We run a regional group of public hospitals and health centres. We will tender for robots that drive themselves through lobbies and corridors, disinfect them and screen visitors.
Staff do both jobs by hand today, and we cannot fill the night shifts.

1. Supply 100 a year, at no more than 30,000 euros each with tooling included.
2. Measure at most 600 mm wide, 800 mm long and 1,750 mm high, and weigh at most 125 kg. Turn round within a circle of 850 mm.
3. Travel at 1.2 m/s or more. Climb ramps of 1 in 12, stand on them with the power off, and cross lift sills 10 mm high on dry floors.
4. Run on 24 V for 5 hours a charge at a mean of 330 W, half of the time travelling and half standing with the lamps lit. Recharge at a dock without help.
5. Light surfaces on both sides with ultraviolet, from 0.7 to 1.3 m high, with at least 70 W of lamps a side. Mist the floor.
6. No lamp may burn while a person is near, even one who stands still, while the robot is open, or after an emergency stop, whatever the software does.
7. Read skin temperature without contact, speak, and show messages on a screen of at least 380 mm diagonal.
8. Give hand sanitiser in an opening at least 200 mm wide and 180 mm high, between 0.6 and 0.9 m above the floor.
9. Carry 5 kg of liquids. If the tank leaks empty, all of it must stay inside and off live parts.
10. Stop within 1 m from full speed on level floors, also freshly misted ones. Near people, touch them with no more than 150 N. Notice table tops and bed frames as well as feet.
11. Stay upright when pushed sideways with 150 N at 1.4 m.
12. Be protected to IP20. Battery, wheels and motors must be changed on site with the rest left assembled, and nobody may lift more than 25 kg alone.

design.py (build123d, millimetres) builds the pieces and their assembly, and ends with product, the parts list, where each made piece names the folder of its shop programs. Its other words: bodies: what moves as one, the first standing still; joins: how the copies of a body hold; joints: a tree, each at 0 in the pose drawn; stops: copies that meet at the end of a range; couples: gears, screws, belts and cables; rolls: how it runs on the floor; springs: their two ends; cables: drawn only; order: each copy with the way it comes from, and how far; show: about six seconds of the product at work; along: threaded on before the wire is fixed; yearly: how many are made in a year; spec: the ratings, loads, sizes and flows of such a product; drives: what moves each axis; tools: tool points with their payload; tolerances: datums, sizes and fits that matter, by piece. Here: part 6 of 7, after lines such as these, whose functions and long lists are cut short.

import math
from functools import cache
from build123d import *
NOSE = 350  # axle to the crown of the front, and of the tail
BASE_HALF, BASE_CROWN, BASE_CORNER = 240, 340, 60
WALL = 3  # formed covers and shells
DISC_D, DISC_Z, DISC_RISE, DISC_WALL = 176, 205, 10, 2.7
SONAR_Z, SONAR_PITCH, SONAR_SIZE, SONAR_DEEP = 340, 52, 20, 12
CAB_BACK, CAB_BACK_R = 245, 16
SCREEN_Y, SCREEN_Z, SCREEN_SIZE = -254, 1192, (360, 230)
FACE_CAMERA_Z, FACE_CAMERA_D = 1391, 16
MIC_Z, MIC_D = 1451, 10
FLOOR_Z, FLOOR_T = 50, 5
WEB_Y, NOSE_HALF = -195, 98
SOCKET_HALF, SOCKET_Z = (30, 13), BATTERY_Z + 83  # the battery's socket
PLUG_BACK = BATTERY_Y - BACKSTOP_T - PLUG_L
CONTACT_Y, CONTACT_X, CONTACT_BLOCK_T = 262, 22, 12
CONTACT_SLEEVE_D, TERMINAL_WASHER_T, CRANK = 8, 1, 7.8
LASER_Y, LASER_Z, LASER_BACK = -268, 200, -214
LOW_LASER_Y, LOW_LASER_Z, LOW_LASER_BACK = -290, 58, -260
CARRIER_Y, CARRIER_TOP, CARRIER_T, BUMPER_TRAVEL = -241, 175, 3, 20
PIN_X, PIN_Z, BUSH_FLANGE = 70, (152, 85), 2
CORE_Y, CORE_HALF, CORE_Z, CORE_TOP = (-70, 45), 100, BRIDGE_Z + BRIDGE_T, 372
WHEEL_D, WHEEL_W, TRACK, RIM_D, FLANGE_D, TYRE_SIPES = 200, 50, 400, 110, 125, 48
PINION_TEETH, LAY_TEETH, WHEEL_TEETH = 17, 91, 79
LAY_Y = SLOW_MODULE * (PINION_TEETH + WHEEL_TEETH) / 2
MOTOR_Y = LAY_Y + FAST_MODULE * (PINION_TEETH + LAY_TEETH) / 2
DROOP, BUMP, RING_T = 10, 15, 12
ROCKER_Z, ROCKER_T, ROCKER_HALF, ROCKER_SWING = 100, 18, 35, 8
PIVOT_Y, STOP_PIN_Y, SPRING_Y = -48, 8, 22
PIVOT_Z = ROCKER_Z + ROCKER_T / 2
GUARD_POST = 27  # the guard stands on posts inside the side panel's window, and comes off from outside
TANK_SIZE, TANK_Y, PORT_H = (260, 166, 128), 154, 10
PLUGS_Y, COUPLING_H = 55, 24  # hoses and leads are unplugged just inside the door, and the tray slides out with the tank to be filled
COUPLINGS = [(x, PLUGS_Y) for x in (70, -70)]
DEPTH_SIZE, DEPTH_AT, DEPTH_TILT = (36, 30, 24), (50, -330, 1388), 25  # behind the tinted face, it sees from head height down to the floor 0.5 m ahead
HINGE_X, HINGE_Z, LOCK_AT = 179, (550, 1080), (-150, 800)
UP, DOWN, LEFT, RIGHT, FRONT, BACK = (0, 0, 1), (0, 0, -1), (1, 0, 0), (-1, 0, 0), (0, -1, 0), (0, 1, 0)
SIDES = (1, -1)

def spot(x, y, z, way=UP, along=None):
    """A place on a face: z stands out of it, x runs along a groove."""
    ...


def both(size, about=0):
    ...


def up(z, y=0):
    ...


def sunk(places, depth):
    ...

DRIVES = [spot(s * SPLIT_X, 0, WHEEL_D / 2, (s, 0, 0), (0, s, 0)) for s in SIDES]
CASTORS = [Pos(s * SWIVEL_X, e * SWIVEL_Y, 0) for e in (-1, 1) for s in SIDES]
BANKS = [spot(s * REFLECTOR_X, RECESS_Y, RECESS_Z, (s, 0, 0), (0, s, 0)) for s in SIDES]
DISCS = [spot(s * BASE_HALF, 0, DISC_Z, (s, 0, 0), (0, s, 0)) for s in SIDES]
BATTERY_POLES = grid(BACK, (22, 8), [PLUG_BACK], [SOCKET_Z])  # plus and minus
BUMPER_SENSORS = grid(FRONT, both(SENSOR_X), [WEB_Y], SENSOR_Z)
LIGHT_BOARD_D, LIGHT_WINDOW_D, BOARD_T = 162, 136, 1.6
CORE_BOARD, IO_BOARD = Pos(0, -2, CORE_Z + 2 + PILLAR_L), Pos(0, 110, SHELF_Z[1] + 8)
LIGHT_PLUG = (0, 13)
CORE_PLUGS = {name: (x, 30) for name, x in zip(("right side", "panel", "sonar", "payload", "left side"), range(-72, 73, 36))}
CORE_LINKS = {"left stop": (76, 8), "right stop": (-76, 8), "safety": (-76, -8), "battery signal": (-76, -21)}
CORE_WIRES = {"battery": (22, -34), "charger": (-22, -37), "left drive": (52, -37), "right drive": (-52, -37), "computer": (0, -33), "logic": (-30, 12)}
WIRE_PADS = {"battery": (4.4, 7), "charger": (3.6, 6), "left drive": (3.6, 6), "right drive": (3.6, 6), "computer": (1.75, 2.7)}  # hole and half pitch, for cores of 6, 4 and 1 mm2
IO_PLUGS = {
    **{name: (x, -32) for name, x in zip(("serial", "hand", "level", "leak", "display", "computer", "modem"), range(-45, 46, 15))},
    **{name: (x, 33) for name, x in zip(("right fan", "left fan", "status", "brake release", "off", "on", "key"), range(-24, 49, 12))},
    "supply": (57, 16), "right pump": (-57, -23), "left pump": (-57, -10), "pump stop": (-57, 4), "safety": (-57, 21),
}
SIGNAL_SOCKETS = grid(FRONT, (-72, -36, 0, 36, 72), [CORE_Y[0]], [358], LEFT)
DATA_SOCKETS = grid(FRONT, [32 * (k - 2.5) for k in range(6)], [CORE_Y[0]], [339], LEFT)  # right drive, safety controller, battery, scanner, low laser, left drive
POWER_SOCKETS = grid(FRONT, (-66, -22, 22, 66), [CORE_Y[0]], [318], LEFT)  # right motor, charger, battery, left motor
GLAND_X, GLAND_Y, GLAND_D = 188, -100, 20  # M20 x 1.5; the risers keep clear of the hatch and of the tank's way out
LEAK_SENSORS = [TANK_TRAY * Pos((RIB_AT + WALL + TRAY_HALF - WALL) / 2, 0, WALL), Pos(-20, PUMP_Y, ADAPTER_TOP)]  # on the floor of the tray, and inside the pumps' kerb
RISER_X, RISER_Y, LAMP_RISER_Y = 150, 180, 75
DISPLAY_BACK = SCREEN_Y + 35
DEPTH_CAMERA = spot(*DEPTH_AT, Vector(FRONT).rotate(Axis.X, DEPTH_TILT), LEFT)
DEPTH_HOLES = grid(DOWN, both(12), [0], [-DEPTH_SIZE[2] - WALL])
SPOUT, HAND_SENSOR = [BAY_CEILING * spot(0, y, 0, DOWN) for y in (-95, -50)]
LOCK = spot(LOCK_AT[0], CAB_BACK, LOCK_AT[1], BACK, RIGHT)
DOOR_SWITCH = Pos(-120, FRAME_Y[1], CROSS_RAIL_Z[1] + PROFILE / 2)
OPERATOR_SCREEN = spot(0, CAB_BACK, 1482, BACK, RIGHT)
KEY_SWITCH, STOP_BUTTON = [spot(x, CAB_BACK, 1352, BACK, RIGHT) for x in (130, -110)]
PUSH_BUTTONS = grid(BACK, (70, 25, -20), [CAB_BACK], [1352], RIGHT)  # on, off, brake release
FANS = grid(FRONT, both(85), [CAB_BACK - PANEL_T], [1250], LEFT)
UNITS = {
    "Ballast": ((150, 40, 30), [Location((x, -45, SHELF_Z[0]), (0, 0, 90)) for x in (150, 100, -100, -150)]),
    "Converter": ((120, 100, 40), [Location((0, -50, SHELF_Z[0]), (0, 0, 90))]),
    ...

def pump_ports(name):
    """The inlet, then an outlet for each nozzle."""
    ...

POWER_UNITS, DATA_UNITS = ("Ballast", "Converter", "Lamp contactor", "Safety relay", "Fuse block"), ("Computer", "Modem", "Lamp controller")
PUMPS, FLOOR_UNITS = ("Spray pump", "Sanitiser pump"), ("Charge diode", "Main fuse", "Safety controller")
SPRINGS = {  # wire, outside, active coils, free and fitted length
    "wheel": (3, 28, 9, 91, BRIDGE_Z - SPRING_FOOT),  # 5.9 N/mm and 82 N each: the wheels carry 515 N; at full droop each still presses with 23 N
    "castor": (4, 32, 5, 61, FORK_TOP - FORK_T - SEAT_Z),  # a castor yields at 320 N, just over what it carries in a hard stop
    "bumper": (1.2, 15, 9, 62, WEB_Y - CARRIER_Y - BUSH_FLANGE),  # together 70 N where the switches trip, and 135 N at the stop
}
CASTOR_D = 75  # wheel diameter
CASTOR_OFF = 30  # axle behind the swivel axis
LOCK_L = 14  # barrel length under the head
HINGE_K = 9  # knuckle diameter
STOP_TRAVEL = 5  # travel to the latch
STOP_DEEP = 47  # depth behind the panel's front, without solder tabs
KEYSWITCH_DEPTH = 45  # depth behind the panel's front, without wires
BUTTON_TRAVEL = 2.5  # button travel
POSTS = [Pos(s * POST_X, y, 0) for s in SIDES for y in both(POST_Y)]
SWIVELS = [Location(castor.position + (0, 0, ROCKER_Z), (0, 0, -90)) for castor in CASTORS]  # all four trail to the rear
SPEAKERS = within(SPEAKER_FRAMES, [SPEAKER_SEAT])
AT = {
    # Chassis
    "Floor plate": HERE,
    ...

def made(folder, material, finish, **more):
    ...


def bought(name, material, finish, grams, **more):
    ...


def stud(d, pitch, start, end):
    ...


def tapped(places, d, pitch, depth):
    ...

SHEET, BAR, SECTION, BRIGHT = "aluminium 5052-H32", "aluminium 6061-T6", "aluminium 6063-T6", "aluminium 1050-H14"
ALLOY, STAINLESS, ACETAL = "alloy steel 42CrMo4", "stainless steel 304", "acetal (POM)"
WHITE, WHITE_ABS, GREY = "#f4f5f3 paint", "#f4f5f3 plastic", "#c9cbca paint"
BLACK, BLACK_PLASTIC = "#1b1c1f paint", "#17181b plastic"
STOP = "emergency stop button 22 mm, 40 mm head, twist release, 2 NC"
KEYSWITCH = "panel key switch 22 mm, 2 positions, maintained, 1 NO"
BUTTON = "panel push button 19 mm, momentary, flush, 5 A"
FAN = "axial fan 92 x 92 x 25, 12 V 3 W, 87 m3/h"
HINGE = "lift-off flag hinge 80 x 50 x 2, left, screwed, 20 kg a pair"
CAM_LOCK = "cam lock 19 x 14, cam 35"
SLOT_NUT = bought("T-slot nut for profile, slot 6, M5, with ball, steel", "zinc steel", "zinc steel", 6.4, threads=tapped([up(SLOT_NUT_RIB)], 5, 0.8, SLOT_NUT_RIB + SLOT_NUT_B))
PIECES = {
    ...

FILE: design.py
    "Presence sensor": bought("passive infrared presence sensor M18 x 1, 100 degrees, PNP, normally closed, 24 V", "PBT", "#8d8a84 plastic", 8, threads=stud(18, 1, 0, -20)),
    "Presence sensor nut": bought("sensor nut M18 x 1, 24 across flats, 4 thick", "PA6", "black plastic", 1, threads=tapped([up(4)], 18, 1, 4)),
    "Hand sensor nut": bought("sensor nut M18 x 1, 24 across flats, 4 thick", "PA6", "black plastic", 1, threads=tapped([up(4)], 18, 1, 4)),
    "Face bezel": made("face_bezel", "ABS", BLACK_PLASTIC),
    "Bezel block": made("bezel_block", "ABS", WHITE_ABS),
    "Face window": made("face_window", "PC", "dark grey tinted clear"),
    "Face camera": bought("board camera 1280 x 720, USB, 5 V 1 W", "ABS", "black plastic", 14),
    "Depth camera holder": made("depth_holder", "PA12", BLACK_PLASTIC),
    "Depth camera": bought("infrared depth camera, 70 x 90 degrees, 0.2 to 4 m, 30 frames a second, USB, 5 V 3 W", "aluminium", BLACK, 45, threads=tapped(sunk(DEPTH_HOLES, WALL), 3, 0.5, 8)),
    "Depth camera screw": {"bought": "ISO7380 M3x8"},
    "Shell screw": {"bought": "ISO7380 M5x20"},
    "Brow": made("brow", "ABS", WHITE_ABS),
    "Brow block": made("brow_block", "ABS", WHITE_ABS),
    "Brow screw": {"bought": "TAPPING 4.2x16"},
    "Microphone": bought("electret microphone 10 mm in a sleeve", "aluminium", "black", 2),
    "Top cap": made("top_cap", "ABS", WHITE_ABS),
    "Cap block": made("cap_block", "ABS", WHITE_ABS),
    "Cap screw": {"bought": "TAPPING 4.2x16"},
    "Waist post": bought("male-female hexagon standoff M5 x 80 + 8, 8 across flats, steel", "zinc steel", "zinc steel", 35, threads=stud(5, 0.8, 0, -8) + tapped([up(80)], 5, 0.8, 12.5)),
    "Left waist panel": made("left_waist_panel", SHEET, GREY),
    "Right waist panel": made("right_waist_panel", SHEET, GREY),
    "Waist screw, thread lock": {"bought": "ISO4762 M5x10"},
    "Left side panel": made("left_side_panel", SHEET, WHITE),
    "Right side panel": made("right_side_panel", SHEET, WHITE),
    "Radar window": made("radar_window", "ABS", WHITE_ABS),
    "Side panel screw, thread lock": {"bought": "ISO7380 M4x10"},
    "Return screw, thread lock": {"bought": "ISO7380 M5x10"},
    "Reflector": made("reflector", BRIGHT, "#e2e3e0 polished aluminium"),
    "Reflector nut": {"bought": "CLINCH M4"},
    "Reflector screw, thread lock": {"bought": "ISO7380 M5x10"},
    "Lampholder": bought("G5 lampholder, 2 A, screw fixing", "ceramic", "white", 9, threads=tapped([spot(0, 0, 0, DOWN)], 3, 0.5, 8)),
    "Lamp grommet": bought("silicone grommet for a 14 mm hole, 14 x 8, 1.5 mm panel", "silicone", "white rubber", 1.2, flexible=True),
    "Lampholder screw": {"bought": "ISO7380 M3x6"},
    "Tube clip": bought("spring clip for 16 mm tubes", "stainless spring steel 301", "blackened steel", 1.8, flexible=True),
    "Clip screw": {"bought": "TAPPING 2.9x6.5"},
    "UV tube": bought("germicidal UV-C lamp T5, G5, 16 x 398, 45 V 20 W", "quartz glass", "#e4e8ea glass", 45),
    "Guard post, thread lock": bought("male-female hexagon standoff M4 x 27 + 6, 7 across flats, stainless", STAINLESS, "stainless steel", 8.5, threads=stud(4, 0.7, 0, -6) + tapped([up(GUARD_POST)], 4, 0.7, 10)),
    "Guard strip": made("guard_strip", STAINLESS, "stainless steel"),
    "Guard rib": made("guard_rib", STAINLESS, "stainless steel"),
    "Guard mesh": bought("welded wire mesh 2 x 2 inch, wire 2.5, stainless, cut to size", STAINLESS, "stainless steel", 575),
    "Guard screw, thread lock": {"bought": "ISO7380 M4x8"},
    "Operator panel": made("operator_panel", SHEET, WHITE),
    "Operator panel screw, thread lock": {"bought": "ISO7380 M5x10"},
    "Panel cleat": made("panel_cleat", SHEET, "aluminium"),
    "Cleat nut": {"bought": "CLINCH M5"},
    "Cleat post nut": SLOT_NUT,
    "Cleat screw, thread lock": {"bought": "ISO7380 M5x10"},
    "Panel foot screw, thread lock": {"bought": "ISO7380 M5x8"},
    "Status screen": bought("panel touch screen 4.3 inch, serial, 12 V 2 W", "ABS and glass", "black plastic", 190),
    "Status screen screw": {"bought": "TAPPING 2.9x9.5"},
    "Stop button body": bought(STOP, "PA6", "yellow plastic", 14, threads=stud(22, 1.5, -0.5, -13)),
    "Stop button head": bought(STOP, "PA6", "red plastic", 14),
    "Stop button nut": bought(STOP, "PA6", "black plastic", 4, threads=tapped([up(-2)], 22, 1.5, 6)),
    "Stop button contacts": bought(STOP, "PA6", "black plastic", 28),
    "Key switch head": bought(KEYSWITCH, "PA6", "black plastic", 12, threads=stud(22, 1.5, -2, -16)),
    "Key switch nut": bought(KEYSWITCH, "PA6", "black plastic", 2.5, threads=tapped([up(-2)], 22, 1.5, 5)),
    "Key switch lock": bought(KEYSWITCH, "brass", "nickel", 24),
    "Key switch contacts": bought(KEYSWITCH, "PA6", "black plastic", 20),
    "Push button body": bought(BUTTON, "stainless steel 304", "stainless steel", 21.6, threads=stud(19, 1, 0, -16)),
    "Push button cap": bought(BUTTON, "stainless steel 304", "stainless steel", 3.6),
    "Push button nut": bought(BUTTON, "brass", "nickel", 4.2, threads=tapped([up(-2)], 19, 1, 3)),
    "Fan frame": bought(FAN, "PBT-GF30", "black plastic", 49.9),
    "Fan rotor": bought(FAN, "PBT-GF30", "dark grey plastic", 34.4),
    "Fan leads": bought(FAN, "copper wire in pvc", "black plastic", 0.2),
    "Fan filter": bought("fan guard 92 mm with filter mat", "ABS", "light grey plastic", 24),
    "Fan guard": bought("wire finger guard for a 92 mm fan", "zinc steel", "zinc steel", 18),
    "Fan screw": {"bought": "ISO4762 M4x45"},
    "Fan nut": {"bought": "ISO10511 M4"},
    "Service door": made("service_door", SHEET, WHITE),
    "Door nut": {"bought": "CLINCH M5"},
    "Hinge packer": made("hinge_packer", SHEET, WHITE),
    "Hinge frame leaf": bought(HINGE, STAINLESS, "stainless steel", 36),
    "Hinge door leaf": bought(HINGE, STAINLESS, "stainless steel", 27),
    "Hinge ring": bought(HINGE, "brass", "brass", 0.4),
    "Hinge frame screw, thread lock": {"bought": "ISO7380 M5x12"},
    "Hinge door screw, thread lock": {"bought": "ISO7380 M5x8"},
    "Lock barrel": bought(CAM_LOCK, "zinc die-cast", "chrome", 17.6, threads=stud(19, 1, 0, -LOCK_L)),
    "Lock plug": bought(CAM_LOCK, "zinc die-cast", "chrome", 11),
    "Lock cam": bought(CAM_LOCK, "zinc steel", "zinc steel", 11.5),
    "Lock nut": bought(CAM_LOCK, "zinc steel", "zinc steel", 3.2, threads=tapped([up(-2)], 19, 1, 3)),
    "Door switch": bought("coded magnetic safety switch, 2 NO, 24 V", "PBT", "yellow plastic", 16),
    "Door switch screw": {"bought": "ISO7380 M5x20"},
    "Door magnet": bought("coded magnet for a safety switch", "PBT and ferrite", "yellow plastic", 9),
}


def each(*names, unit=0, of=1):
    """The copies of pieces; with unit and of, those in one of several equal units."""
    return [f"{name}-{k + 1}" for name in names for k in range(unit * len(AT[name]) // of, (unit + 1) * len(AT[name]) // of)]


def place_of(copy):
    name, number = copy.rsplit("-", 1)
    return AT[name][int(number) - 1]


def xyz(vector):
    return [round(c, 5) + 0.0 for c in Vector(vector)]


def paired(parts, hosts, how):
    """Joins copies to their hosts, an equal share to each."""
    return [[part, hosts[k * len(hosts) // len(parts)], how] for k, part in enumerate(parts)]


def put(copies, way=UP, travel=30):
    return [{"put": copies, "from": xyz(way), "travel": travel}]


def fit(copies, travel=30, sense=1):
    """Brings copies in along their own z: a step for each direction."""
    ways = {}
    for copy in copies:
        ways.setdefault(tuple(xyz(place_of(copy).z_axis.direction * sense)), []).append(copy)
    return [step for way, same in ways.items() for step in put(same, way, travel)]


def group(name, first, steps, way=UP, travel=30, path=None):
    """Builds a unit on the bench round its first piece, and brings it in."""
    return [{"group": name, "steps": [{"put": first}, *steps]}, *([{"put": ["@" + name], "path": path}] if path else put(["@" + name], way, travel))]


def rings(*bearings):
    return [f"{name} bearing {ring} ring" for name in bearings for ring in ("inner", "outer")]


HANDS = ("left", "right")
CORNERS = [f"{end} {hand}" for end in ("front", "rear") for hand in HANDS]
BRACKETS = each("Front castor bracket", "Castor bracket")
BEARINGS = {"wheel": ("Inboard wheel", "Outboard wheel"), "lay shaft": ("Inboard lay", "Outboard lay"), "rotor": ("Front motor", "Rear motor")}
TURNING = {
    "wheel": ("Wheel shaft", "Wheel gear", "Wheel gear key", "Wheel shim", "Wheel hub", "Wheel key", "Tyre", "Wheel disc", "Wheel screw, thread lock"),
    "lay shaft": ("Lay shaft", "Lay gear", "Lay gear key"),
    "rotor": ("Motor shaft", "Rotor hub", "Motor rotor", "Brake disc", "Brake key", "Encoder disc", "Encoder set screw"),
}
CARRIAGE = ("Gear cover", "Gear case", "Case dowel", "Case screw", "Shaft seal", "Motor housing", "Motor lead sleeve", "Housing screw", "Motor stator", "Motor windings", "Motor leads", "Brake body", "Brake armature", "Brake leads",
            "Encoder plate", "Brake screw, thread lock", "Encoder", "Encoder screw", "Slide block", "Slide bush", "Slide screw", "Drive shroud", "Shroud screw, thread lock")
SPEAKER_PARTS = ("Speaker frame", "Speaker magnet", "Speaker cone", "Speaker terminals")

BODIES = {
    "chassis": each("Floor plate"),
    "bumper": each("Bumper carrier", "Bumper", "Bumper block", "Bumper screw", "Bumper pin", "Bumper pin nut"),
    "door": each("Service door", "Door nut", "Hinge door leaf", "Hinge door screw, thread lock", "Lock barrel", "Lock nut", "Door magnet"),
    "lock": each("Lock plug", "Lock cam"),
    "stop button": each("Stop button head"),
    "key": each("Key switch lock"),
}
JOINTS = [
    # The bumper floats on four loose, sprung pins: hit off centre, it rocks on the other pins' heads instead of sliding
    {"name": "bumper", "type": "slide", "on": "chassis", "moves": "bumper", "at": [0, CARRIER_Y, sum(PIN_Z) / 2], "axis": BACK, "range": [0, BUMPER_TRAVEL]},
    {"name": "door", "type": "hinge", "on": "chassis", "moves": "door", "at": [HINGE_X, CAB_BACK + HINGE_K / 2, HINGE_Z[0]], "axis": DOWN, "range": [0, 180], "after": {"lock": 90}, "holds_by": "hand", "lifts_off": True},
    {"name": "lock", "type": "hinge", "on": "door", "moves": "lock", "at": xyz(LOCK.position), "axis": BACK, "range": [0, 90], "holds_by": each("Lock plug", "Lock barrel")},
    {"name": "stop button", "type": "slide", "on": "chassis", "moves": "stop button", "at": xyz(STOP_BUTTON.position), "axis": FRONT, "range": [0, STOP_TRAVEL], "holds_by": each("Stop button head", "Stop button body")},
    {"name": "key", "type": "hinge", "on": "chassis", "moves": "key", "at": xyz(KEY_SWITCH.position), "axis": BACK, "range": [-90, 0], "holds_by": each("Key switch lock", "Key switch head")},
]
STOPS = [
    {"joint": "bumper", "at": 0, "between": ["Bumper pin-1", "Nose frame-1"]},
    {"joint": "bumper", "at": BUMPER_TRAVEL, "between": ["Bumper carrier-1", "Bumper bush-1"]},
]
COUPLES, MOTORS, COILS = [], [], []


def coil(copy, name, foot, head):
    place = place_of(copy)
    COILS.append({"copy": copy, "from": [foot, xyz(place.position)], "to": [head, xyz((place * up(SPRINGS[name][4])).position)]})


for copy in each("Bumper spring"):
    coil(copy, "bumper", "bumper", "chassis")

for k, name in enumerate(("on button", "off button", "brake release")):
    BODIES[name] = [f"Push button cap-{k + 1}"]
    JOINTS.append({"name": name, "type": "slide", "on": "chassis", "moves": name, "at": xyz(PUSH_BUTTONS[k].position), "axis": FRONT, "range": [0, BUTTON_TRAVEL]})

for k, hand in enumerate(HANDS):
    carriage, n = f"{hand} carriage", k + 1
    BODIES[carriage] = each(*CARRIAGE, *[f"{name} bearing outer ring" for pair in BEARINGS.values() for name in pair], unit=k, of=2)
    JOINTS.append({"name": f"{hand} suspension", "type": "slide", "on": "chassis", "moves": carriage, "at": xyz(POSTS[2 * k].position + (0, 0, 150)), "axis": UP, "range": [-DROOP, BUMP]})
    for (part, pieces), y in zip(TURNING.items(), (0, LAY_Y, MOTOR_Y)):
        BODIES[f"{hand} {part}"] = each(*pieces, *[f"{name} bearing inner ring" for name in BEARINGS[part]], unit=k, of=2)
        JOINTS.append({"name": f"{hand} {part}", "type": "hinge", "on": carriage, "moves": f"{hand} {part}", "at": xyz((DRIVES[k] * up(0, y)).position), "axis": LEFT})
    STOPS += [
        {"joint": f"{hand} suspension", "at": -DROOP, "between": [f"Slide bush-{4 * k + 1}", f"Droop buffer-{3 * k + 1}"]},
        {"joint": f"{hand} suspension", "at": BUMP, "between": [f"Gear case-{n}", f"Bump buffer-{n}"]},
    ]
    COUPLES += [
        {"follows": f"{hand} lay shaft", "drive": f"{hand} wheel", "ratio": -WHEEL_TEETH / PINION_TEETH, "between": [f"Lay shaft-{n}", f"Wheel gear-{n}"]},
        {"follows": f"{hand} rotor", "drive": f"{hand} lay shaft", "ratio": -LAY_TEETH / PINION_TEETH, "between": [f"Motor shaft-{n}", f"Lay gear-{n}"]},
    ]
    # 0.75 N m (2.1 at peak) and 3,200 rpm, through 24.9:1 at 92%
    MOTORS.append({"joint": f"{hand} wheel", "by": [f"Motor stator-{n}", f"Motor rotor-{n}"], "rated": 17, "peak": 48, "speed": 770, "brake": True})
    for copy in each("Wheel spring", unit=k, of=2):
        coil(copy, "wheel", carriage, "chassis")
    # A fan turns by its own motor, and is no axis of the robot
    BODIES[f"{hand} fan"] = [f"Fan rotor-{n}"]
    JOINTS.append({"name": f"{hand} fan", "type": "hinge", "on": "chassis", "moves": f"{hand} fan", "at": xyz(FANS[k].position), "axis": FRONT})

for k, corner in enumerate(CORNERS):
    rocker, fork, wheel, n = f"{corner} rocker", f"{corner} swivel", f"{corner} castor", k + 1
    BODIES[rocker] = each("Castor rocker", "Rocker bush", "Rocker stop pin", "Castor plate", "Castor screw, thread lock", unit=k, of=4)
    BODIES[fork], BODIES[wheel] = [f"Castor fork-{n}"], [f"Castor wheel-{n}"]
    JOINTS += [
        {"name": rocker, "type": "hinge", "on": "chassis", "moves": rocker, "at": xyz((CASTORS[k] * up(PIVOT_Z, PIVOT_Y)).position), "axis": LEFT, "range": [0, ROCKER_SWING]},
        {"name": fork, "type": "hinge", "on": rocker, "moves": fork, "at": xyz(SWIVELS[k].position), "axis": UP},
        {"name": wheel, "type": "hinge", "on": fork, "moves": wheel, "at": xyz(CASTORS[k].position + (0, CASTOR_OFF, CASTOR_D / 2)), "axis": LEFT},
    ]
    STOPS += [{"joint": rocker, "at": at, "between": [f"Rocker stop pin-{n}", BRACKETS[k]]} for at in (0, ROCKER_SWING)]
    coil(f"Castor spring-{n}", "castor", rocker, "chassis")

SIDE_COVERS, BULKHEADS = each("Left cover", "Right cover"), each("Front bulkhead", "Rear bulkhead")
# "glue" is solvent cement between ABS pieces, epoxy in the motor and under magnets, and thin elastic tape or silicone wherever plastic meets another material
# The gear case closes on liquid gasket over 40 g of grease, and neither is listed
# Screws that pass through ABS have no thread lock, which would craze it.
JOINS = [
    *paired(each("Bulkhead nut"), BULKHEADS, "press"),
    *[join for part, host in (
        ("Nose nut", "Nose frame"), ("Bay wall nut", "Bay wall"), ("Bridge nut", "Drive bridge"), ("Bridge end nut", "Drive bridge"), ("Deck nut", "Deck"), ("Roof nut", "Roof plate"), ("Reflector nut", "Reflector"),
        ("Power shelf nut", "Power shelf"), ("Data shelf nut", "Data shelf"), ("Cleat nut", "Panel cleat"),
        ("Door nut", "Service door"), ("Shelf standoff", "Data shelf"), ("Case dowel", "Gear cover"), ("Shaft seal", "Gear case"), ("Slide bush", "Slide block"), ("Lay gear", "Lay shaft"),
        ("Rotor hub", "Motor shaft"), ("Motor lead sleeve", "Motor housing"), ("Tyre", "Wheel hub"), ("Droop buffer", "Guide post"), ("Rocker bush", "Castor rocker"), ("Rocker stop pin", "Castor rocker"),
    ) for join in paired(each(part), each(host), "press")],
    *[join for part, pair in BEARINGS.items() for name in pair for join in paired(each(f"{name} bearing inner ring"), each(TURNING[part][0]), "press")],
    *[join for part, host in (
        ("Motor stator", "Motor housing"), ("Motor rotor", "Rotor hub"), ("Bumper block", "Bumper"), ("Front cover block", "Front cover"), ("Rear strike", "Rear cover block"), ("Sonar", "Rear cover"),
        ("Battery door block", "Battery door"), ("Hatch strike", "Battery door block"), ("Hatch magnet", "Battery bar"), ("Shell block", "Front shell"), ("Bay liner", "Front shell"), ("Bay cheek", "Bay liner"),
        ("Bezel block", "Face bezel"), ("Face window", "Face bezel"), ("Face camera", "Face bezel"), ("Brow block", "Brow"), ("Microphone", "Brow"), ("Depth camera holder", "Face bezel"),
        ("Cap block", "Top cap"), ("Tray cheek", "Tank tray"), ("Tray rib", "Tank tray"), ("Hatch gasket", "Adapter plate"), ("Pump kerb", "Adapter plate"), ("Deck gasket", "Deck"), ("Door magnet", "Service door"),
    ) for join in paired(each(part), each(host), "glue")],
    *paired(each("Light board insert"), SIDE_COVERS, "press"),  # knurled, and melted in
    *paired(each("Light diffuser"), SIDE_COVERS, "glue"),
    *paired(each("Leak sensor"), each("Tank tray", "Adapter plate"), "glue"),
    *paired(each("Radar window"), each("Left side panel", "Right side panel"), "glue"),
    *paired(each("Rear cover block"), each("Rear corner") * 2, "glue"),
    *paired(each("Rear cover block", unit=1, of=2), each("Rear cover"), "glue"),  # the upper blocks bridge the seam
    *paired(each("Side strike"), SIDE_COVERS, "glue"),
    *paired(each("Side magnet"), BULKHEADS[::-1] * 2, "glue"),
    *paired(each("Rear magnet"), each("Bay wall") * 2, "glue"),
    *paired(each("Side strike", "Rear strike", "Hatch strike"), each("Side magnet", "Rear magnet", "Hatch magnet"), "magnet"),
    *paired(each("Signal socket", "Data socket", "Power socket"), each("Controller tray"), "snap"),
    *paired(each("Rocker clip"), each("Rocker pin"), "snap"),
    *paired(each("Tube clip"), each("UV tube"), "clamp"),
    ["Tank-1", "Tank tray-1", "rests"],
    ["Drip pan-1", "Bay liner-1", "rests"],
    ["Drip tray-1", "Drip pan-1", "rests"],
    *[join for part in ("Guard strip", "Guard rib") for join in paired(each(part), each("Guard mesh"), "weld")],  # a resistance weld under each wire
]


def drive_unit(k):
    def own(*names):
        return each(*names, unit=k, of=2)

    out = DRIVES[k].z_axis.direction
    hand = HANDS[k]
    steps = [
        *put(own("Case dowel"), out),
        {"group": f"{hand} lay set", "steps": [{"put": own("Lay shaft")}, *put(own("Lay gear key")), *put(own("Lay gear"), -out), *put(own(*rings("Inboard lay")), -out), *put(own(*rings("Outboard lay")), out)]},
        {"group": f"{hand} axle", "steps": [{"put": own("Wheel shaft")}, *put(own("Wheel gear key")), *put(own("Wheel gear"), out, 90), *put(own(*rings("Inboard wheel")), -out), *put(own(*rings("Outboard wheel")), out, 70)]},
        *group(f"{hand} gear train", [f"@{hand} axle"], put([f"@{hand} lay set"], UP, 70), out, 60),  # in mesh, with their bearings already pressed on
        *put(own("Gear case"), out, 110), *fit(own("Case screw")), *put(own("Shaft seal"), out, 60),
        *group(f"{hand} rotor set", own("Motor shaft"), put(own(*rings("Front motor")), -out, 100) + put(own("Rotor hub"), -out, 90) + put(own(*rings("Rear motor")), -out, 70) + put(own("Motor rotor"), out, 50), -out, 40),
        *group(f"{hand} stator set", own("Motor housing"), put(own("Motor stator", "Motor windings", "Motor leads"), out), -out, 90),
        *fit(own("Motor lead sleeve", "Housing screw"), 50), *put(own("Brake key"), UP, 50),
        *put(own("Brake body", "Brake armature", "Brake leads", "Brake disc"), -out, 50), *put(own("Encoder plate"), -out), *fit(own("Brake screw, thread lock"), 50),
        *put(own("Encoder", "Encoder disc"), -out), *fit(own("Encoder screw")), *fit(own("Encoder set screw"), 15),
    ]
    for slide in (2 * k, 2 * k + 1):
        steps += group(f"slide {slide + 1}", [f"Slide block-{slide + 1}"], fit(each("Slide bush", unit=slide, of=4)), out, 60)
    steps += [
        *fit(own("Slide screw")), *put(own("Drive shroud"), out, 110), *fit(own("Shroud screw, thread lock")), *put(own("Wheel shim"), out, 50), *put(own("Wheel key"), UP),
        *group(f"{hand} wheel set", own("Wheel hub"), put(own("Tyre"), out, 60), out, 60), *put(own("Wheel disc"), out), *fit(own("Wheel screw, thread lock")),
        *put(own("Guide post"), UP, 200), *put(own("Droop buffer"), DOWN), *put(own("Wheel spring"), UP, 90),
    ]
    # Its slide blocks are tightened on a gauge of the posts. It goes in and out from the side, at full droop, with the bridge's screws slack:
    # a change of drive takes the side cover, three plugs and four fitted screws, while cabinet, controller and deck stay on.
    return group(f"{hand} drive", own("Gear cover"), steps, out, 230)


def castor_unit(k):
    def own(*names):
        return each(*names, unit=k, of=4)

    away = FRONT if k < 2 else BACK
    steps = [
        *put(own("Spring spigot"), DOWN, 70), *fit(own("Spigot screw, thread lock")), *put(own("Castor spring"), DOWN, 70),
        *group(f"{CORNERS[k]} rocker set", own("Castor rocker"), fit(own("Rocker bush")), DOWN),
        *put(own("Rocker pin"), LEFT, 90), *put(own("Rocker clip"), UP, 60), *put(own("Rocker stop pin"), LEFT, 90),
        *put(own("Castor plate", "Castor fork", "Castor wheel"), DOWN), *fit(own("Castor screw, thread lock")),
    ]
    return group(f"{CORNERS[k]} castor unit", [BRACKETS[k]], steps, away, 200) + fit(own("Bracket rivet"))


def speaker(k):
    def own(*names):
        return each(*names, unit=k, of=4)

    return group(f"speaker {k + 1}", own("Speaker bracket"), fit(own(*SPEAKER_PARTS), 40) + fit(own("Speaker screw")), DOWN)


def lamp_bank(k):
    def own(*names):
        return each(*names, unit=k, of=2)

    out = BANKS[k].z_axis.direction
    steps = fit(own("Reflector nut")) + fit(own("Lampholder", "Tube clip", "Lamp grommet", "Guard post, thread lock"), 40) + fit(own("Lampholder screw", "Clip screw"), 40)
    return [*group(f"{HANDS[k]} reflector", own("Reflector"), steps, out, 60), *fit(own("Reflector screw, thread lock"), 50)]


def tubes(k):
    """Tubes and guard go in last, through the side panel's window, as they do at a change of tubes."""

    def own(*names):
        return each(*names, unit=k, of=2)

    out = BANKS[k].z_axis.direction
    return [*put(own("UV tube"), out, 50), *group(f"{HANDS[k]} guard", own("Guard mesh"), put(own("Guard strip", "Guard rib"), -out), out, 40), *fit(own("Guard screw, thread lock"))]


def with_nuts(sheet, nuts, way=UP, travel=30, steps=()):
    return group(sheet.lower(), [sheet], [*fit(nuts, 12), *steps], way, travel)


def side_cover(k):
    def own(*names):
        return each(*names, unit=k, of=2)

    out = DISCS[k].z_axis.direction
    steps = put(own("Side strike", "Light board insert"), -out) + fit(own("Light diffuser")) + put(own("Light board"), -out) + fit(own("Light board screw"))
    return group(f"{HANDS[k]} cover set", [SIDE_COVERS[k]], steps, out, 40)


def flank(k):
    waist, panel = each(f"{HANDS[k].title()} waist panel", f"{HANDS[k].title()} side panel")
    pane = put([f"Radar window-{k + 1}"], (-SIDES[k], 0, 0))
    return [*put([waist], (SIDES[k], 0, 0), 80), *fit(each("Waist screw, thread lock", unit=k, of=2)), *group(f"{HANDS[k]} panel set", [panel], pane, path=[[0, 0, 6], [80 * SIDES[k], 0, 0]])]


FRONT_POSTS, REAR_POSTS = ["Post A-1", "Post B-1"], ["Post A-2", "Post B-2"]
FEET = each("Frame foot screw")
THROUGH_HATCH = [[0, 0, 110], [0, 340, 0]]
PLATFORM = [
    {"put": each("Floor plate")},
    *put(each("Battery runner", "Battery stop")), *fit(each("Runner screw", "Battery stop rivet")),
    *put(each("Battery plug", "Battery plug contact"), FRONT), *fit(each("Battery plug screw, thread lock")), *put(each(*FLOOR_UNITS)), *fit(each("Diode screw, thread lock", "Fuse screw, thread lock", "Safety controller screw, thread lock")),
    *group("charge contacts", each("Contact block"), fit(each("Charge contact")) + fit(each("Contact screw")) + fit(each("Contact sleeve")), DOWN), *fit(each("Contact block screw, thread lock")),
    *fit(each("Terminal washer")), *fit(each("Ring terminal")), *fit(each("Contact nut")),
    *[step for k in (0, 1) for step in with_nuts(BULKHEADS[k], each("Bulkhead nut", unit=k, of=2), UP, 80, fit(each(("Speaker grommet", "Sonar grommet")[k])))],
    *with_nuts("Nose frame-1", each("Nose nut"), FRONT, 80, [
        *fit(each("Laser grommet")), *put(each("Bumper bush"), FRONT),
        *fit(each("Bumper sensor")), *fit(each("Sensor front nut", "Sensor rear nut"), 40),
        *fit(each("Bumper pin"), 90), *put(each("Bumper spring"), FRONT, 60), *put(each("Bumper carrier"), FRONT, 40), *fit(each("Bumper pin nut")),
        *fit(each("Laser screw", "Low laser screw"), 90), *fit(each("Laser spacer", "Low laser spacer"), 90), *put(each("Safety laser scanner", "Low laser"), FRONT, 140),
    ]),
    *fit(each("Floor rivet", "Nose rivet")),
    *[step for k in range(4) for step in castor_unit(k)],
    *group("bumper shell", each("Bumper"), put(each("Bumper block"), BACK, 130), FRONT, 130), *fit(each("Bumper screw")),
    *[step for k in (0, 1) for step in with_nuts(f"Bay wall-{k + 1}", each("Bay wall nut", unit=k, of=2), BACK, 200)], *fit(each("Bay wall screw")),
    *[step for k in (0, 1) for step in with_nuts(f"Drive bridge-{k + 1}", each("Bridge nut", "Bridge end nut", unit=k, of=2), UP, 110, fit([f"Bump buffer-{k + 1}"]) + fit([f"Bump buffer nut-{k + 1}"]))],
    *[{"put": [c], "path": [xyz(30 * place_of(c).z_axis.direction), [math.copysign(120, place_of(c).position.X), 0, 0]]} for c in each("Bridge screw, thread lock")],
    *drive_unit(0), *drive_unit(1), *fit(each("Post washer")), *fit(each("Post foot screw, thread lock", "Post head screw, thread lock")),
    *with_nuts("Deck-1", each("Deck nut"), UP, 100, speaker(0) + speaker(1) + fit(each("Deck rivet", "Riser grommet"))), *fit(each("Deck screw")),
]
CONTROLLER = [
    *group("controller", each("Controller tray"), [
        *fit(each("Signal socket", "Data socket", "Power socket")), *put(each("Servo drive", "Navigation computer", "Board pillar"), UP, 80), *fit(each("Module screw, thread lock", "Pillar screw, thread lock")),
        *put(each("Distribution board"), UP, 50), *fit(each("Distribution board screw"), 50),
    ], path=THROUGH_HATCH),
    {"put": each("Controller cover"), "path": THROUGH_HATCH}, *fit(each("Controller screw, thread lock")), *put(each("Hatch gasket")), *put(each("Hatch spacer")), *put(each("Controller hatch")), *fit(each("Hatch screw, thread lock")),
]
COVERS = [
    *group("front cover set", each("Front cover"), put(each("Front cover block"), BACK, 60), FRONT, 160),
    *[{"put": [f"Front cover screw-{k + 1}"], "path": [[0, 0, -30], [0, 30, 0], [80 * s, 0, 0]]} for k, s in enumerate(SIDES)],
    *put(each("Battery"), BACK, 280), *put(each("Battery bar"), BACK), *fit(each("Battery bar screw, thread lock")), *fit(each("Side magnet", "Rear magnet", "Hatch magnet")),
    *side_cover(0), *side_cover(1),
    *group("rear cover set", each("Rear cover"), [
        *put(each("Rear cover block", unit=1, of=2), FRONT, 110), *put(each("Rear corner"), BACK, 110), *put(each("Rear cover block", of=2), FRONT, 110), *put(each("Rear strike"), FRONT, 110), *fit(each("Sonar")),
    ], BACK, 90),
    *group("battery door set", each("Battery door"), put(each("Battery door block"), FRONT) + put(each("Hatch strike"), FRONT), BACK, 50),
]
FRAME = [
    *put(each("Pump kerb", *PUMPS) + ["Leak sensor-2"]), *fit(each("Pump screw, thread lock")),
    *fit(each("Riser gland")), *put(FRONT_POSTS), *fit(FEET[::2]),
    *put(each("Front post nut"), UP, 1040),
    *put(["Cross rail-1", "Cross rail-3"], FRONT, 40), *group("front middle rail", ["Cross rail-2"], put(each("Front rail nut"), LEFT, 380), FRONT, 40), *fit(each("Cross rail screw", of=2), 50),
    *put(each("Side rail"), BACK), *fit(each("Side rail screw", of=2), 50), *put(each("Side rail nut"), BACK, 380),
    *group("rear frame", REAR_POSTS[:1], [
        *put(["Cleat post nut-2"], UP, 360), *put(each("Cross rail", unit=1, of=2), LEFT), *fit(each("Cross rail screw", unit=2, of=4), 50), *put(each("Cross rail nut"), LEFT, 380),
        *put(REAR_POSTS[1:], LEFT), *put(["Cleat post nut-1"], UP, 360), *fit(each("Cross rail screw", unit=3, of=4), 50), *put(each("Rear post nut"), UP, 1120),
    ], BACK, 40),
    *fit(each("Side rail screw", unit=1, of=2), 50), *fit(FEET[1::2]),
]
CABINET = [
    *put(each("Adapter spacer", "Deck gasket")), *group("frame", each("Adapter plate"), FRAME), *fit(each("Adapter screw")), *CONTROLLER,
    *group("tank drawer", each("Tank tray"), put(each("Tray cheek", "Tray rib") + ["Leak sensor-1"], UP, 140) + put(each("Tank"), UP, 140), BACK, 200), *fit(each("Tray thumb screw", "Waist post")),
    *[step for k in (0, 1) for step in group(f"{HANDS[k]} nozzle", [f"Nozzle box-{k + 1}"], fit([f"Nozzle-{k + 1}"], 50) + fit([f"Nozzle nut-{k + 1}"]))], *fit(each("Nozzle box screw")),
    *group("power shelf set", each("Power shelf"), fit(each("Shelf grommet", of=2) + each("Power shelf nut")) + put(each(*POWER_UNITS)) + fit(each("Power unit screw, thread lock")), path=[[0, 0, 12], [460, 0, 0]]),
    *group("data shelf set", each("Data shelf"), [
        *fit(each("Shelf grommet", unit=1, of=2) + each("Data shelf nut")), *fit(each("Shelf standoff"), 30, -1), *put(each(*DATA_UNITS, "IO board")), *fit(each("Data unit screw, thread lock", "IO board screw")),
    ], path=[[0, 0, 12], [460, 0, 0]]),
    *[{"put": [c for c in each("Shelf screw, thread lock") if place_of(c).position.X * s > 0], "path": [[0, 0, 15], [60 * s, 0, 0]]} for s in SIDES],
    *[step for k in (1, 2) for step in with_nuts(f"Panel cleat-{k}", [f"Cleat nut-{k}"], BACK)], *fit(each("Cleat screw, thread lock")),
    *put(each("Door switch")), *fit(each("Door switch screw")),
    *group("display set", each("Display bracket"), put(each("Face display", "Display glass"), FRONT) + fit(each("Display screw")), FRONT), *fit(each("Display bracket screw, thread lock"), 12),
    *group("front radar set", each("Front radar plate"), fit(each("Front radar")) + fit(each("Front radar screw")), FRONT), *fit(each("Front radar plate screw, thread lock")),
    *with_nuts("Roof plate-1", each("Roof nut"), UP, 100, [
        *speaker(2), *speaker(3),
        *group("camera set", each("Camera bracket"), fit(each("Thermal camera", "Colour camera")) + fit(each("Camera screw")), DOWN),
        *put(each("Radar bracket"), DOWN), *fit(each("Roof rivet", "Antenna", "Flank radar")), *fit(each("Antenna nut", "Radar screw")),
    ]),
    *fit(each("Roof screw, thread lock")),
    *group("front shell set", each("Front shell"), [
        *put(each("Shell block"), BACK, 100), *fit(each("Presence sensor", of=2)), *fit(each("Presence sensor nut", of=2)),
        *group("bay", each("Bay liner"), put(["Bay cheek-1"], LEFT) + put(["Bay cheek-2"], RIGHT) + fit(["Spout-1", "Hand sensor-1"]) + fit(["Nozzle nut-3", "Hand sensor nut-1"]), BACK, 140),
    ], FRONT, 200),
    *group("face", each("Face bezel"), [
        *put(each("Bezel block", "Face camera"), BACK, 140), *group("depth set", each("Depth camera holder"), fit(each("Depth camera"), 45) + fit(each("Depth camera screw")), BACK, 140), *put(each("Face window"), FRONT, 140),
    ], FRONT, 200),
    *[{"put": each("Shell screw")[k::2], "path": [[-25 * s, 0, 0], [0, 100, 0], [130 * s, 0, 0]]} for k, s in enumerate(SIDES)],
    *group("brow set", each("Brow"), put(each("Brow block"), BACK, 140) + fit(each("Microphone")), FRONT, 140), *fit(each("Brow screw")),
    *lamp_bank(0), *fit(each("Hinge packer")),
    *with_nuts("Service door-1", each("Door nut"), BACK, 40, [
        *fit(each("Hinge frame leaf", "Hinge door leaf", "Hinge ring")), *fit(each("Hinge door screw, thread lock")),
        *fit(each("Lock barrel", "Lock plug")), *fit(each("Lock nut"), 30, -1), *put(each("Door magnet"), FRONT),
    ]),
    *fit(each("Hinge frame screw, thread lock")),
    {"put": each("Lock cam"), "path": [[8, 0, 0], [0, -100, 0], [-150, 0, 0]]},
    *lamp_bank(1), *flank(0), *flank(1), *fit(each("Side panel screw, thread lock", "Return screw, thread lock")),
    *group("cap set", each("Top cap"), put(each("Cap block"), DOWN)), *fit(each("Cap screw")),
    *group("operator set", each("Operator panel"), [
        *fit(each("Status screen", "Fan filter", "Rear radar") + each("Presence sensor", unit=1, of=2), 40), *fit(each("Status screen screw", "Rear radar screw") + each("Presence sensor nut", unit=1, of=2)),
        *fit(each("Stop button body", "Stop button head")), *fit(each("Key switch head", "Key switch lock")), *fit(each("Push button body", "Push button cap"), 50),
        *fit(each("Stop button nut", "Key switch nut", "Push button nut"), 50, -1), *fit(each("Stop button contacts", "Key switch contacts"), 30, -1),
        *fit(each("Fan frame", "Fan rotor", "Fan leads")), *fit(each("Fan guard")), *fit(each("Fan screw"), 50), *fit(each("Fan nut")),
    ], BACK, 60),
    *fit(each("Operator panel screw, thread lock", "Panel foot screw, thread lock")), *tubes(0), *tubes(1),
    *[{"put": each(name), "path": [[0, 0, 30], [0, -200, 0]]} for name in ("Drip pan", "Drip tray")],
]


def run(d, finish, *corners, start="chassis"):
    """A cable or hose laid along straight runs, with an even bend at each corner; it may start on a moving body."""
    points = [Vector(corner) for corner in corners]
    ways = [(b - a).normalized() for a, b in zip(points, points[1:])]
    through = [[start, xyz(points[0]), xyz(ways[0])]]
    for k, (corner, u, w) in enumerate(zip(points[1:], ways, ways[1:])):
        lead = 3.6 * d * math.tan(math.radians(u.get_angle(w)) / 2)
        body = start if k == 0 else "chassis"
        through += [[body, xyz(corner - u * lead), xyz(u)], [body, xyz(corner + w * lead), xyz(w)]]
    return {"d": d, "finish": finish, "through": [*through, ["chassis", xyz(points[-1]), xyz(ways[-1])]]}


def terminal(name, end, across=0, number=0):
    """A point on the terminal step at one end of a unit."""
    (length, _, height), places = UNITS[name]
    return (places[number] * Pos(end * (length / 2 - 6), across, 0.6 * height)).position


def port(name, number):
    return (UNITS[name][1][0] * pump_ports(name)[number] * up(PORT_H)).position


def rise(point, z):
    return [point, (point.X, point.Y, z)]


def drop(point, z):
    return rise(point, z)[::-1]


def plug(socket, y, across=0):
    """The last straight run into a socket of the controller."""
    x, face, z = socket.position
    return [(x + across, y, z), (x + across, face - 2, z)]


def on_io(name):
    return (IO_BOARD * Pos(*IO_PLUGS[name], BOARD_T)).position


def on_core(name):
    return (CORE_BOARD * Pos(*CORE_LINKS[name], BOARD_T)).position


def under_core(name):
    return (CORE_BOARD * Pos(*CORE_WIRES[name])).position


def core_pads(name):
    """The plus and the minus pad of a pair of cores under the distribution board."""
    inward = -math.copysign(WIRE_PADS[name][1], CORE_WIRES[name][0])
    return [under_core(name) + (s * inward, 0, 0) for s in SIDES]

# 24 V rail: battery (25.6 V, 72 Ah, 60 A, with its own fuse and main switch) -> blind-mate plug -> main fuse, 40 A -> power socket, 50 A -> distribution board, on a core of 6 mm2
#   each way throughout (20 A in work, 38 A while both wheels slip). The board fuses
#   each servo drive (15 A; about 3 A rolling, 12 A when its wheel slips): its motor, 250 W, by the carriage's thick red cable to a power socket; brake, 0.2 A, by the thin red one, and
#     encoder and Hall sensors, 5 V, by the black one, both to the drive's data socket
#   the navigation computer (3 A; 1 A): supply and data of both lasers, the two loudspeakers of the platform, the sonars' RS-485 bus, on which it fires one at a time, and CAN to drives, battery and cabinet
#   the safety controller with its four bumper switches, and the 12 V regulator (2 A; 0.6 A)
#   the payload riser (15 A; 12 A, on two poles each way) -> fuse block -> safety relay, with the lamp controller and its sensors, 0.7 A; two lamp contactors in series -> four ballasts, 7.7 A; converter
#   the charge contacts (25 A; 18 A, on 4 mm2), through a diode that leaves them dead off the dock
# 12 V rail of the platform: regulator on the distribution board, 1 A: four sonars and two light discs, 0.5 A
# 12 V rail of the cabinet: converter, 8.3 A -> input and output board, which fuses computer (5 A; 2.9 A), display (2 A; 1.3), modem (2 A; 0.7), both pumps (2 A; 1.7, through a contact of the safety relay),
#   and fans, status screen, hand and leak sensors (2 A; 0.8). The board also reads the tank's two float switches. The two leak sensors, in the tank's tray and inside the pumps' kerb,
#   pull one input low; a leak or an empty chamber stops the pumps and is reported.
# 5 V: regulator on that board for its controller; the computer's USB for the cameras. Microphone and the brow's loudspeakers hang on its audio ports.
# Depth camera: the computer sends what it sees of table tops, bed frames and steps down along the data riser to the navigation computer, which steers round or stops.
# Stop button: both contacts -> safety relay. One contact of that cuts the pumps, one goes to the lamp controller, and two go down the riser and over the distribution board (STOP_A, STOP_B) to the safety controller.
# Safety controller: it reads those two, the scanner's two safe outputs by a cable of their own, and the bumper switches as a left and a right channel. Its two safe outputs (STO_A, STO_B) go over
#   the distribution board to the safe torque off of both drives, past the navigation computer. On stop button or scanner it calls the drives' quick stop (RAMP), 1.3 m/s2, and takes the torque off
#   when they stand, or after 1.3 s; on the bumper, at once. The brakes then close. From the drives' speed pulses it picks the scanner's field, 1 m at full speed, where the stop takes 0.69 m and 1.03 s.
#   The quick stop needs a friction of 0.29, which a misted floor gives, and lifts no castor: the rear ones lift at 2.1 m/s2, the front ones in reverse at 1.45. In travel the drives ramp at 1 m/s2.
#   Down ramps, which the map marks, the navigation computer keeps to 0.4 m/s and sets the drives' travel ramp and quick stop to 0.4 m/s2, which takes 0.2 m and 1 s; the scanner's field at that speed is no shorter than 0.3 m.
#   Left so on the level, a quick stop from full speed would take 1.6 m. Above 0.45 m/s the safety controller therefore takes the torque off as soon as a stop lags behind 1.3 m/s2; if it does so within 0.2 s, the brakes end the stop within 0.9 m, even on a misted floor.
#   Brakes alone give 2 x 0.4 N m x 24.9 / 0.1 m = 200 N: 1.8 m/s2, and a slope of 10 degrees, or 8 on a wet floor. The wheel springs right a pitch with 740 N m/rad, against gravity's 570.
#   It allows 0.3 m/s in reverse, and 0.15 m/s near things: then 1.5 mm to trip, 30 ms to brake and 8.4 mm of skid on a wet floor come to 14.4 mm, within the bumper's lead of 15 and its stroke of 20.
# On, off and key pass through both boards straight to the battery's start, off and enable lines, which its own electronics keep alive; no computer is needed to start.
# Brake release goes the same way to both drives' release inputs, and frees the brakes while it is held, with the torque still off.
# Lamps: the lamp controller reads both channels of the door switch, the stop relay's contact, four presence sensors (front corners and rear) and six radars (one ahead, one behind, and two over each bank, 20 to 160 degrees
#   from the front, and from level to 70 degrees down), so that it sees all round. Any open line drops both contactors, each on a safe output of its own, whatever the computer asks; a welded one shows at its mirror contact and bars the next start.
POWER, SIGNAL, LAMP, HOSE = "red rubber", "black rubber", "white rubber", "clear"
CHARGE_Z = FLOOR_Z + TERMINAL_WASHER_T + CRANK  # the charge leads lie between the runners, 4 under the battery
CABLES = [
    run(6, POWER, BATTERY_POLES[0].position, BATTERY_POLES[0].position + (0, -24, 0), *drop(terminal("Main fuse", 1), SOCKET_Z)),
    run(6, POWER, *rise(terminal("Main fuse", -1), 160), (15, -106, 210), *plug(POWER_SOCKETS[2], -106, -7)),
    run(6, SIGNAL, BATTERY_POLES[1].position, (BATTERY_POLES[1].position.X, -60, SOCKET_Z), (29, -106, 165), *plug(POWER_SOCKETS[2], -106, 7)),
    *[run(d, core, (pad.X, CORE_Y[0] + 12, 318), *drop(pad, 318)) for d, name in ((6, "battery"), (4, "charger")) for core, pad in zip((POWER, SIGNAL), core_pads(name))],
    run(4, POWER, (CONTACT_X, CONTACT_Y - 35, CHARGE_Z), (CONTACT_X, 30, CHARGE_Z), (CONTACT_X, 18, 100), *drop(terminal("Charge diode", 1), 100)),
    run(4, POWER, *rise(terminal("Charge diode", -1), 100), (-18, -100, 130), *plug(POWER_SOCKETS[1], -100, 4)),
    run(4, SIGNAL, (-CONTACT_X, CONTACT_Y - 35, CHARGE_Z), (-CONTACT_X, -50, CHARGE_Z), (-26, -100, 110), *plug(POWER_SOCKETS[1], -100, -4)),
    run(4, SIGNAL, (-15, PLUG_BACK, SOCKET_Z), (-8, -126, SOCKET_Z), (-8, -126, 290), *plug(DATA_SOCKETS[2], -100, 4)),
    run(5, SIGNAL, (3, LASER_BACK, 270), (3, -160, 270), (10, -140, 326), *plug(DATA_SOCKETS[3], -100, -6)),
    run(5, SIGNAL, (-3, LASER_BACK, 270), (-3, -150, 270), *drop(terminal("Safety controller", -1, -15), 170)),
    run(5, SIGNAL, (0, LOW_LASER_BACK, 95), (0, -140, 95), (0, -140, 250), (40, -116, 290), *plug(DATA_SOCKETS[4], -104, -6)),
    run(5, SIGNAL, *rise(terminal("Safety controller", 1, -10), 150), (-36, -114, 150), (-36, -114, 295), *plug(DATA_SOCKETS[1], -104, 6)),
]
for k, sensor in enumerate(BUMPER_SENSORS):
    x, _, z = sensor.position
    CABLES.append(run(3, SIGNAL, (x, WEB_Y + 24, z), (x, -146 - 8 * (k % 2), z), (-54 - 6 * k, -112, 160), *drop(terminal("Safety controller", -1, 7 * k - 7), 160)))
for k, sonar in enumerate(AT["Sonar"]):
    x, y, lane = sonar.position.X, sonar.position.Y - 22, 3.4 * (k - 1.5)
    CABLES.append(run(3, SIGNAL, (x, y, SONAR_Z), (x, 280, SONAR_Z), (lane, 160, 336), (lane, 90 - lane, 336), (-112, 60, 345 + lane), (-112, -90, 335 + lane), (-90, -114, 338 + lane), *plug(SIGNAL_SOCKETS[2], -114, lane)))
for k, s in enumerate(SIDES):
    carriage, top, lit = f"{HANDS[k]} carriage", WHEEL_D / 2 + MOTOR_Y, BASE_HALF - WALL + 0.8
    power, data, signal = POWER_SOCKETS[3 - 3 * k], DATA_SOCKETS[5 - 5 * k], SIGNAL_SOCKETS[4 - 4 * k]
    base_speaker, head_speaker = [(SPEAKERS[n] * Pos(3, -29, -20.5)).position for n in (k, k + 2)]
    CABLES += [
        run(5, POWER, (s * 84.5, 0, top + 31), (s * 84.5, 0, 278), (s * 72, -104, 268), *plug(power, -100, s * 4), start=carriage),
        run(3, POWER, (s * 52.9, 0, top + 37.8), (s * 52.9, 0, 274), (s * 58, -110, 264), (s * 62, -112, 305), *plug(data, -104, s * 4), start=carriage),
        run(4, SIGNAL, (s * 30, 0, top + 20), (s * 30, 0, 262), (s * 48, -112, 252), (s * 54, -112, 305), *plug(data, -108, -s * 4), start=carriage),
        *[run(1.2, core, (s * lit, y, DISC_Z + LIGHT_PLUG[1] - 2.5), (s * lit, y, DISC_Z), (s * 229, y, DISC_Z), (s * 229, y, 350),
              (s * 205, y - 10, 350), (s * 205, y - 10, 240), (s * 205, y - 50, 240), (s * 205, y - 50, 350), (s * 135, y - 85, 358), *plug(signal, y - 85, s * (5 + y)))  # a loop lets the cover come off
          for core, y in ((POWER, -0.8), (SIGNAL, 0.8))],
        run(2.5, SIGNAL, base_speaker, (s * 140, -190, 300), (s * 185, -145, 335), (s * 185, -90, 335), *plug(signal, -90, -s * 4)),
        run(5, POWER, (s * 66, CORE_Y[0] + 12, 318), (s * 66, -37, 318)),
        *[run(2.2, SIGNAL, (s * x, CORE_Y[0] + 12, 339), (s * x, -48, 339), (s * x, -48, 310), (s * x, face, 310)) for x, face in ((74, -37), (9, -31))],
        run(2.5, SIGNAL, (s * 24, -19, 310), (s * 36, -19, 310)),
        *[run(4, core, *rise(pad, 312)) for core, pad in zip((POWER, SIGNAL), core_pads(f"{HANDS[k]} drive"))],
        run(2.2, POWER, *rise(on_core(f"{HANDS[k]} stop"), 360), (s * 81, -51, 360), (s * 81, -51, 310), (s * 81, -37, 310)),
        run(2.5, SIGNAL, head_speaker, (s * 110, -205, 1450), (s * 60, -140, 1450), *drop(terminal("Computer", 1, 48 + 4 * s), 1300)),
    ]
for name, (x, y) in CORE_PLUGS.items():  # over the fuses; the payload has a core of 2.5 mm2 each way
    for core, dx in ((POWER, 2.5), (SIGNAL, -2.5)) if name == "payload" else ((SIGNAL, 0),):
        CABLES.append(run(3.5 if dx else 3, core, (x + dx, CORE_Y[0] + 12, 358), (x + dx, -52, 358), (x + dx, -30, 365), *drop((CORE_BOARD * Pos(x + dx, y, BOARD_T)).position, 365)))
CABLES += [run(4, POWER, *rise(under_core("computer"), 312)), run(1.5, SIGNAL, under_core("logic"), under_core("logic") - (0, 0, 28), under_core("logic") + (6, 0, -28))]
CABLES += [
    run(2.2, SIGNAL, (-30, CORE_Y[0] + 12, 358), (-30, -49, 358), (-4, -49, 350), (-4, -49, 310), (-4, -31, 310)),
    run(2.2, SIGNAL, (46, CORE_Y[0] + 12, 339), (46, -49, 339), (22, -49, 333), (22, -49, 310), (22, -31, 310)),
    *[run(2.2, POWER, (x, CORE_Y[0] + 12, 339), (x, -48, 339), (x, -48, 368), *drop(on_core(name), 368)) for x, name in ((-46, "safety"), (-20, "battery signal"))],
]


def riser(side, socket, across, lane, z):
    """From a socket of the controller, under the deck to a gland, and up beside the hatch to a height above the tank."""
    y = GLAND_Y + lane
    return [*plug(socket, y, across)[::-1], (side * GLAND_X, y, 345), (side * GLAND_X, y, z)]


# Risers: power on the left and data on the right. All that crosses over hatch and tank does so above z = 555.
CABLES += [
    run(7, POWER, *riser(1, SIGNAL_SOCKETS[3], 0, 0, 580), (RISER_X, RISER_Y, 580), (RISER_X, RISER_Y, 760), *drop(terminal("Fuse block", 1, -12), 760)),
    run(6, SIGNAL, *riser(-1, SIGNAL_SOCKETS[1], -2.5, 2.3, 580), (-RISER_X - 5, RISER_Y, 580), (-RISER_X - 5, RISER_Y, 1100), *drop(terminal("Computer", -1, -40), 1100)),
    run(4, SIGNAL, *riser(-1, SIGNAL_SOCKETS[1], 3, -3, 595), (4 - RISER_X, RISER_Y - 4, 595), (4 - RISER_X, RISER_Y - 4, 800), *drop(terminal("Safety relay", 1, 5), 800)),
    run(4, POWER, *rise(terminal("Fuse block", -1, 14), 730), *drop(terminal("Converter", 1), 730)),
    run(4, POWER, *rise(terminal("Fuse block", 1, 14), 785), *drop(terminal("Lamp contactor", 1), 785)),
    run(4, POWER, *rise(terminal("Lamp contactor", -1), 770), *drop(terminal("Lamp contactor", 1, 0, 1), 770)),
    *[run(3, SIGNAL, *rise(terminal("Lamp controller", 1, -18 + 6 * n), 1075), (RISER_X - 6, y, 1075), (RISER_X - 6, y, 835), *drop(terminal("Lamp contactor", 1, -14, n), 835)) for n, y in enumerate(both(4, RISER_Y))],
    run(3, SIGNAL, *rise(terminal("Safety relay", -1), 870), (RISER_X, RISER_Y - 7, 920), (RISER_X, RISER_Y - 7, 1085), *drop(terminal("Lamp controller", 1, -6), 1085)),
    run(4, SIGNAL, *rise(terminal("Computer", 1, 40), 1100), *drop(terminal("Lamp controller", -1, 15), 1100)),
    run(3, POWER, *rise(terminal("Safety relay", 1), 860), (7 - RISER_X, RISER_Y, 920), (7 - RISER_X, RISER_Y, 1060), *drop(on_io("pump stop"), 1060)),
    run(2.5, SIGNAL, *rise((AT["Tank"][0] * up(TANK_SIZE[2] + PORT_H, PLUGS_Y)).position, 558), (RISER_X - 8, RISER_Y, 558), (RISER_X - 8, RISER_Y, 1110), *drop(on_io("level"), 1110)),
    *[run(2.5, SIGNAL, *rise((sensor * up(18)).position, 558), (s * (RISER_X + 7), RISER_Y + 6, 558), (s * (RISER_X + 7), RISER_Y + 6, 1120), *drop(on_io("leak") + (1.5 * s, 0, 0), 1120)) for sensor, s in zip(LEAK_SENSORS, SIDES)],
    run(4, POWER, *rise(terminal("Converter", 1, -30), 810), (RISER_X + 5, RISER_Y, 900), (RISER_X + 5, RISER_Y, 1065), *drop(on_io("supply"), 1065)),
    run(3, POWER, *rise(terminal("Fuse block", -1, -14), 795), *drop(terminal("Safety relay", -1, -7), 795)),
    run(3, SIGNAL, *rise(terminal("Safety relay", -1, 6), 850), (4 - RISER_X, RISER_Y + 5, 920), (4 - RISER_X, RISER_Y + 5, 1050), *drop(on_io("safety"), 1050)),
    run(4, POWER, *rise(on_io("computer"), 1075), *drop(terminal("Computer", 1, 30), 1075)),
    run(3, POWER, *rise(on_io("modem"), 1050), *drop(terminal("Modem", 1, 20), 1050)),
    run(4, SIGNAL, *rise(on_io("serial"), 1090), *drop(terminal("Computer", -1, 40), 1090)),
    run(5, SIGNAL, *rise(terminal("Computer", 1, -40), 1070), *drop(terminal("Modem", -1), 1070)),
    run(5, SIGNAL, *rise(terminal("Computer", 1, -20), SCREEN_Z), (10, -170, SCREEN_Z), (10, DISPLAY_BACK, SCREEN_Z)),
    run(3, POWER, *rise(on_io("display"), SCREEN_Z + 12), (-10, -170, SCREEN_Z + 12), (-10, DISPLAY_BACK, SCREEN_Z + 12)),
    run(3, SIGNAL, (0, WALL - NOSE + 20.2, FACE_CAMERA_Z), (0, -140, FACE_CAMERA_Z), *drop(terminal("Computer", 1, 12), 1300)),
    run(4, SIGNAL, *[(DEPTH_CAMERA * up(-DEPTH_SIZE[2] - z)).position for z in (0, 20)], (DEPTH_AT[0], -240, FACE_CAMERA_Z), (DEPTH_AT[0], -140, FACE_CAMERA_Z), *drop(terminal("Computer", 1, -12), 1300)),
    run(2.5, SIGNAL, (0, 12 - NOSE, MIC_Z), (0, -140, MIC_Z - 4), *drop(terminal("Computer", 1, 20), 1300)),
    run(3, SIGNAL, (DOOR_SWITCH * Pos(0, -13, 6)).position, (-120, 196, 1021), (-100, 150, 1095), *drop(terminal("Lamp controller", -1, 9), 1095)),
    run(4, SIGNAL, (STOP_BUTTON * Pos(5, 0, -STOP_DEEP)).position, (-115, RISER_Y - 10, 1352), (-RISER_X, RISER_Y - 7, 1200), (-RISER_X, RISER_Y - 7, 870), *drop(terminal("Safety relay", 1, -5), 830)),
    run(4, SIGNAL, (OPERATOR_SCREEN * Pos(0, 0, -28)).position, (0, 160, 1482), *drop(on_io("status"), 1100)),
    run(3, SIGNAL, (KEY_SWITCH * Pos(0, 0, -KEYSWITCH_DEPTH)).position, (130, 170, 1352), *drop(on_io("key"), 1100)),
    *[run(6, HOSE, *rise((AT["Tank"][0] * Pos(x, y, TANK_SIZE[2] + COUPLING_H)).position, 578), *drop(port(name, 0), 578)) for (x, y), name in zip(COUPLINGS, PUMPS)],
    run(6, HOSE, *rise(port("Sanitiser pump", 1), 490), (-150, -230, 520), (-150, -230, 915), *drop((SPOUT * up(-18)).position, 915)),
]
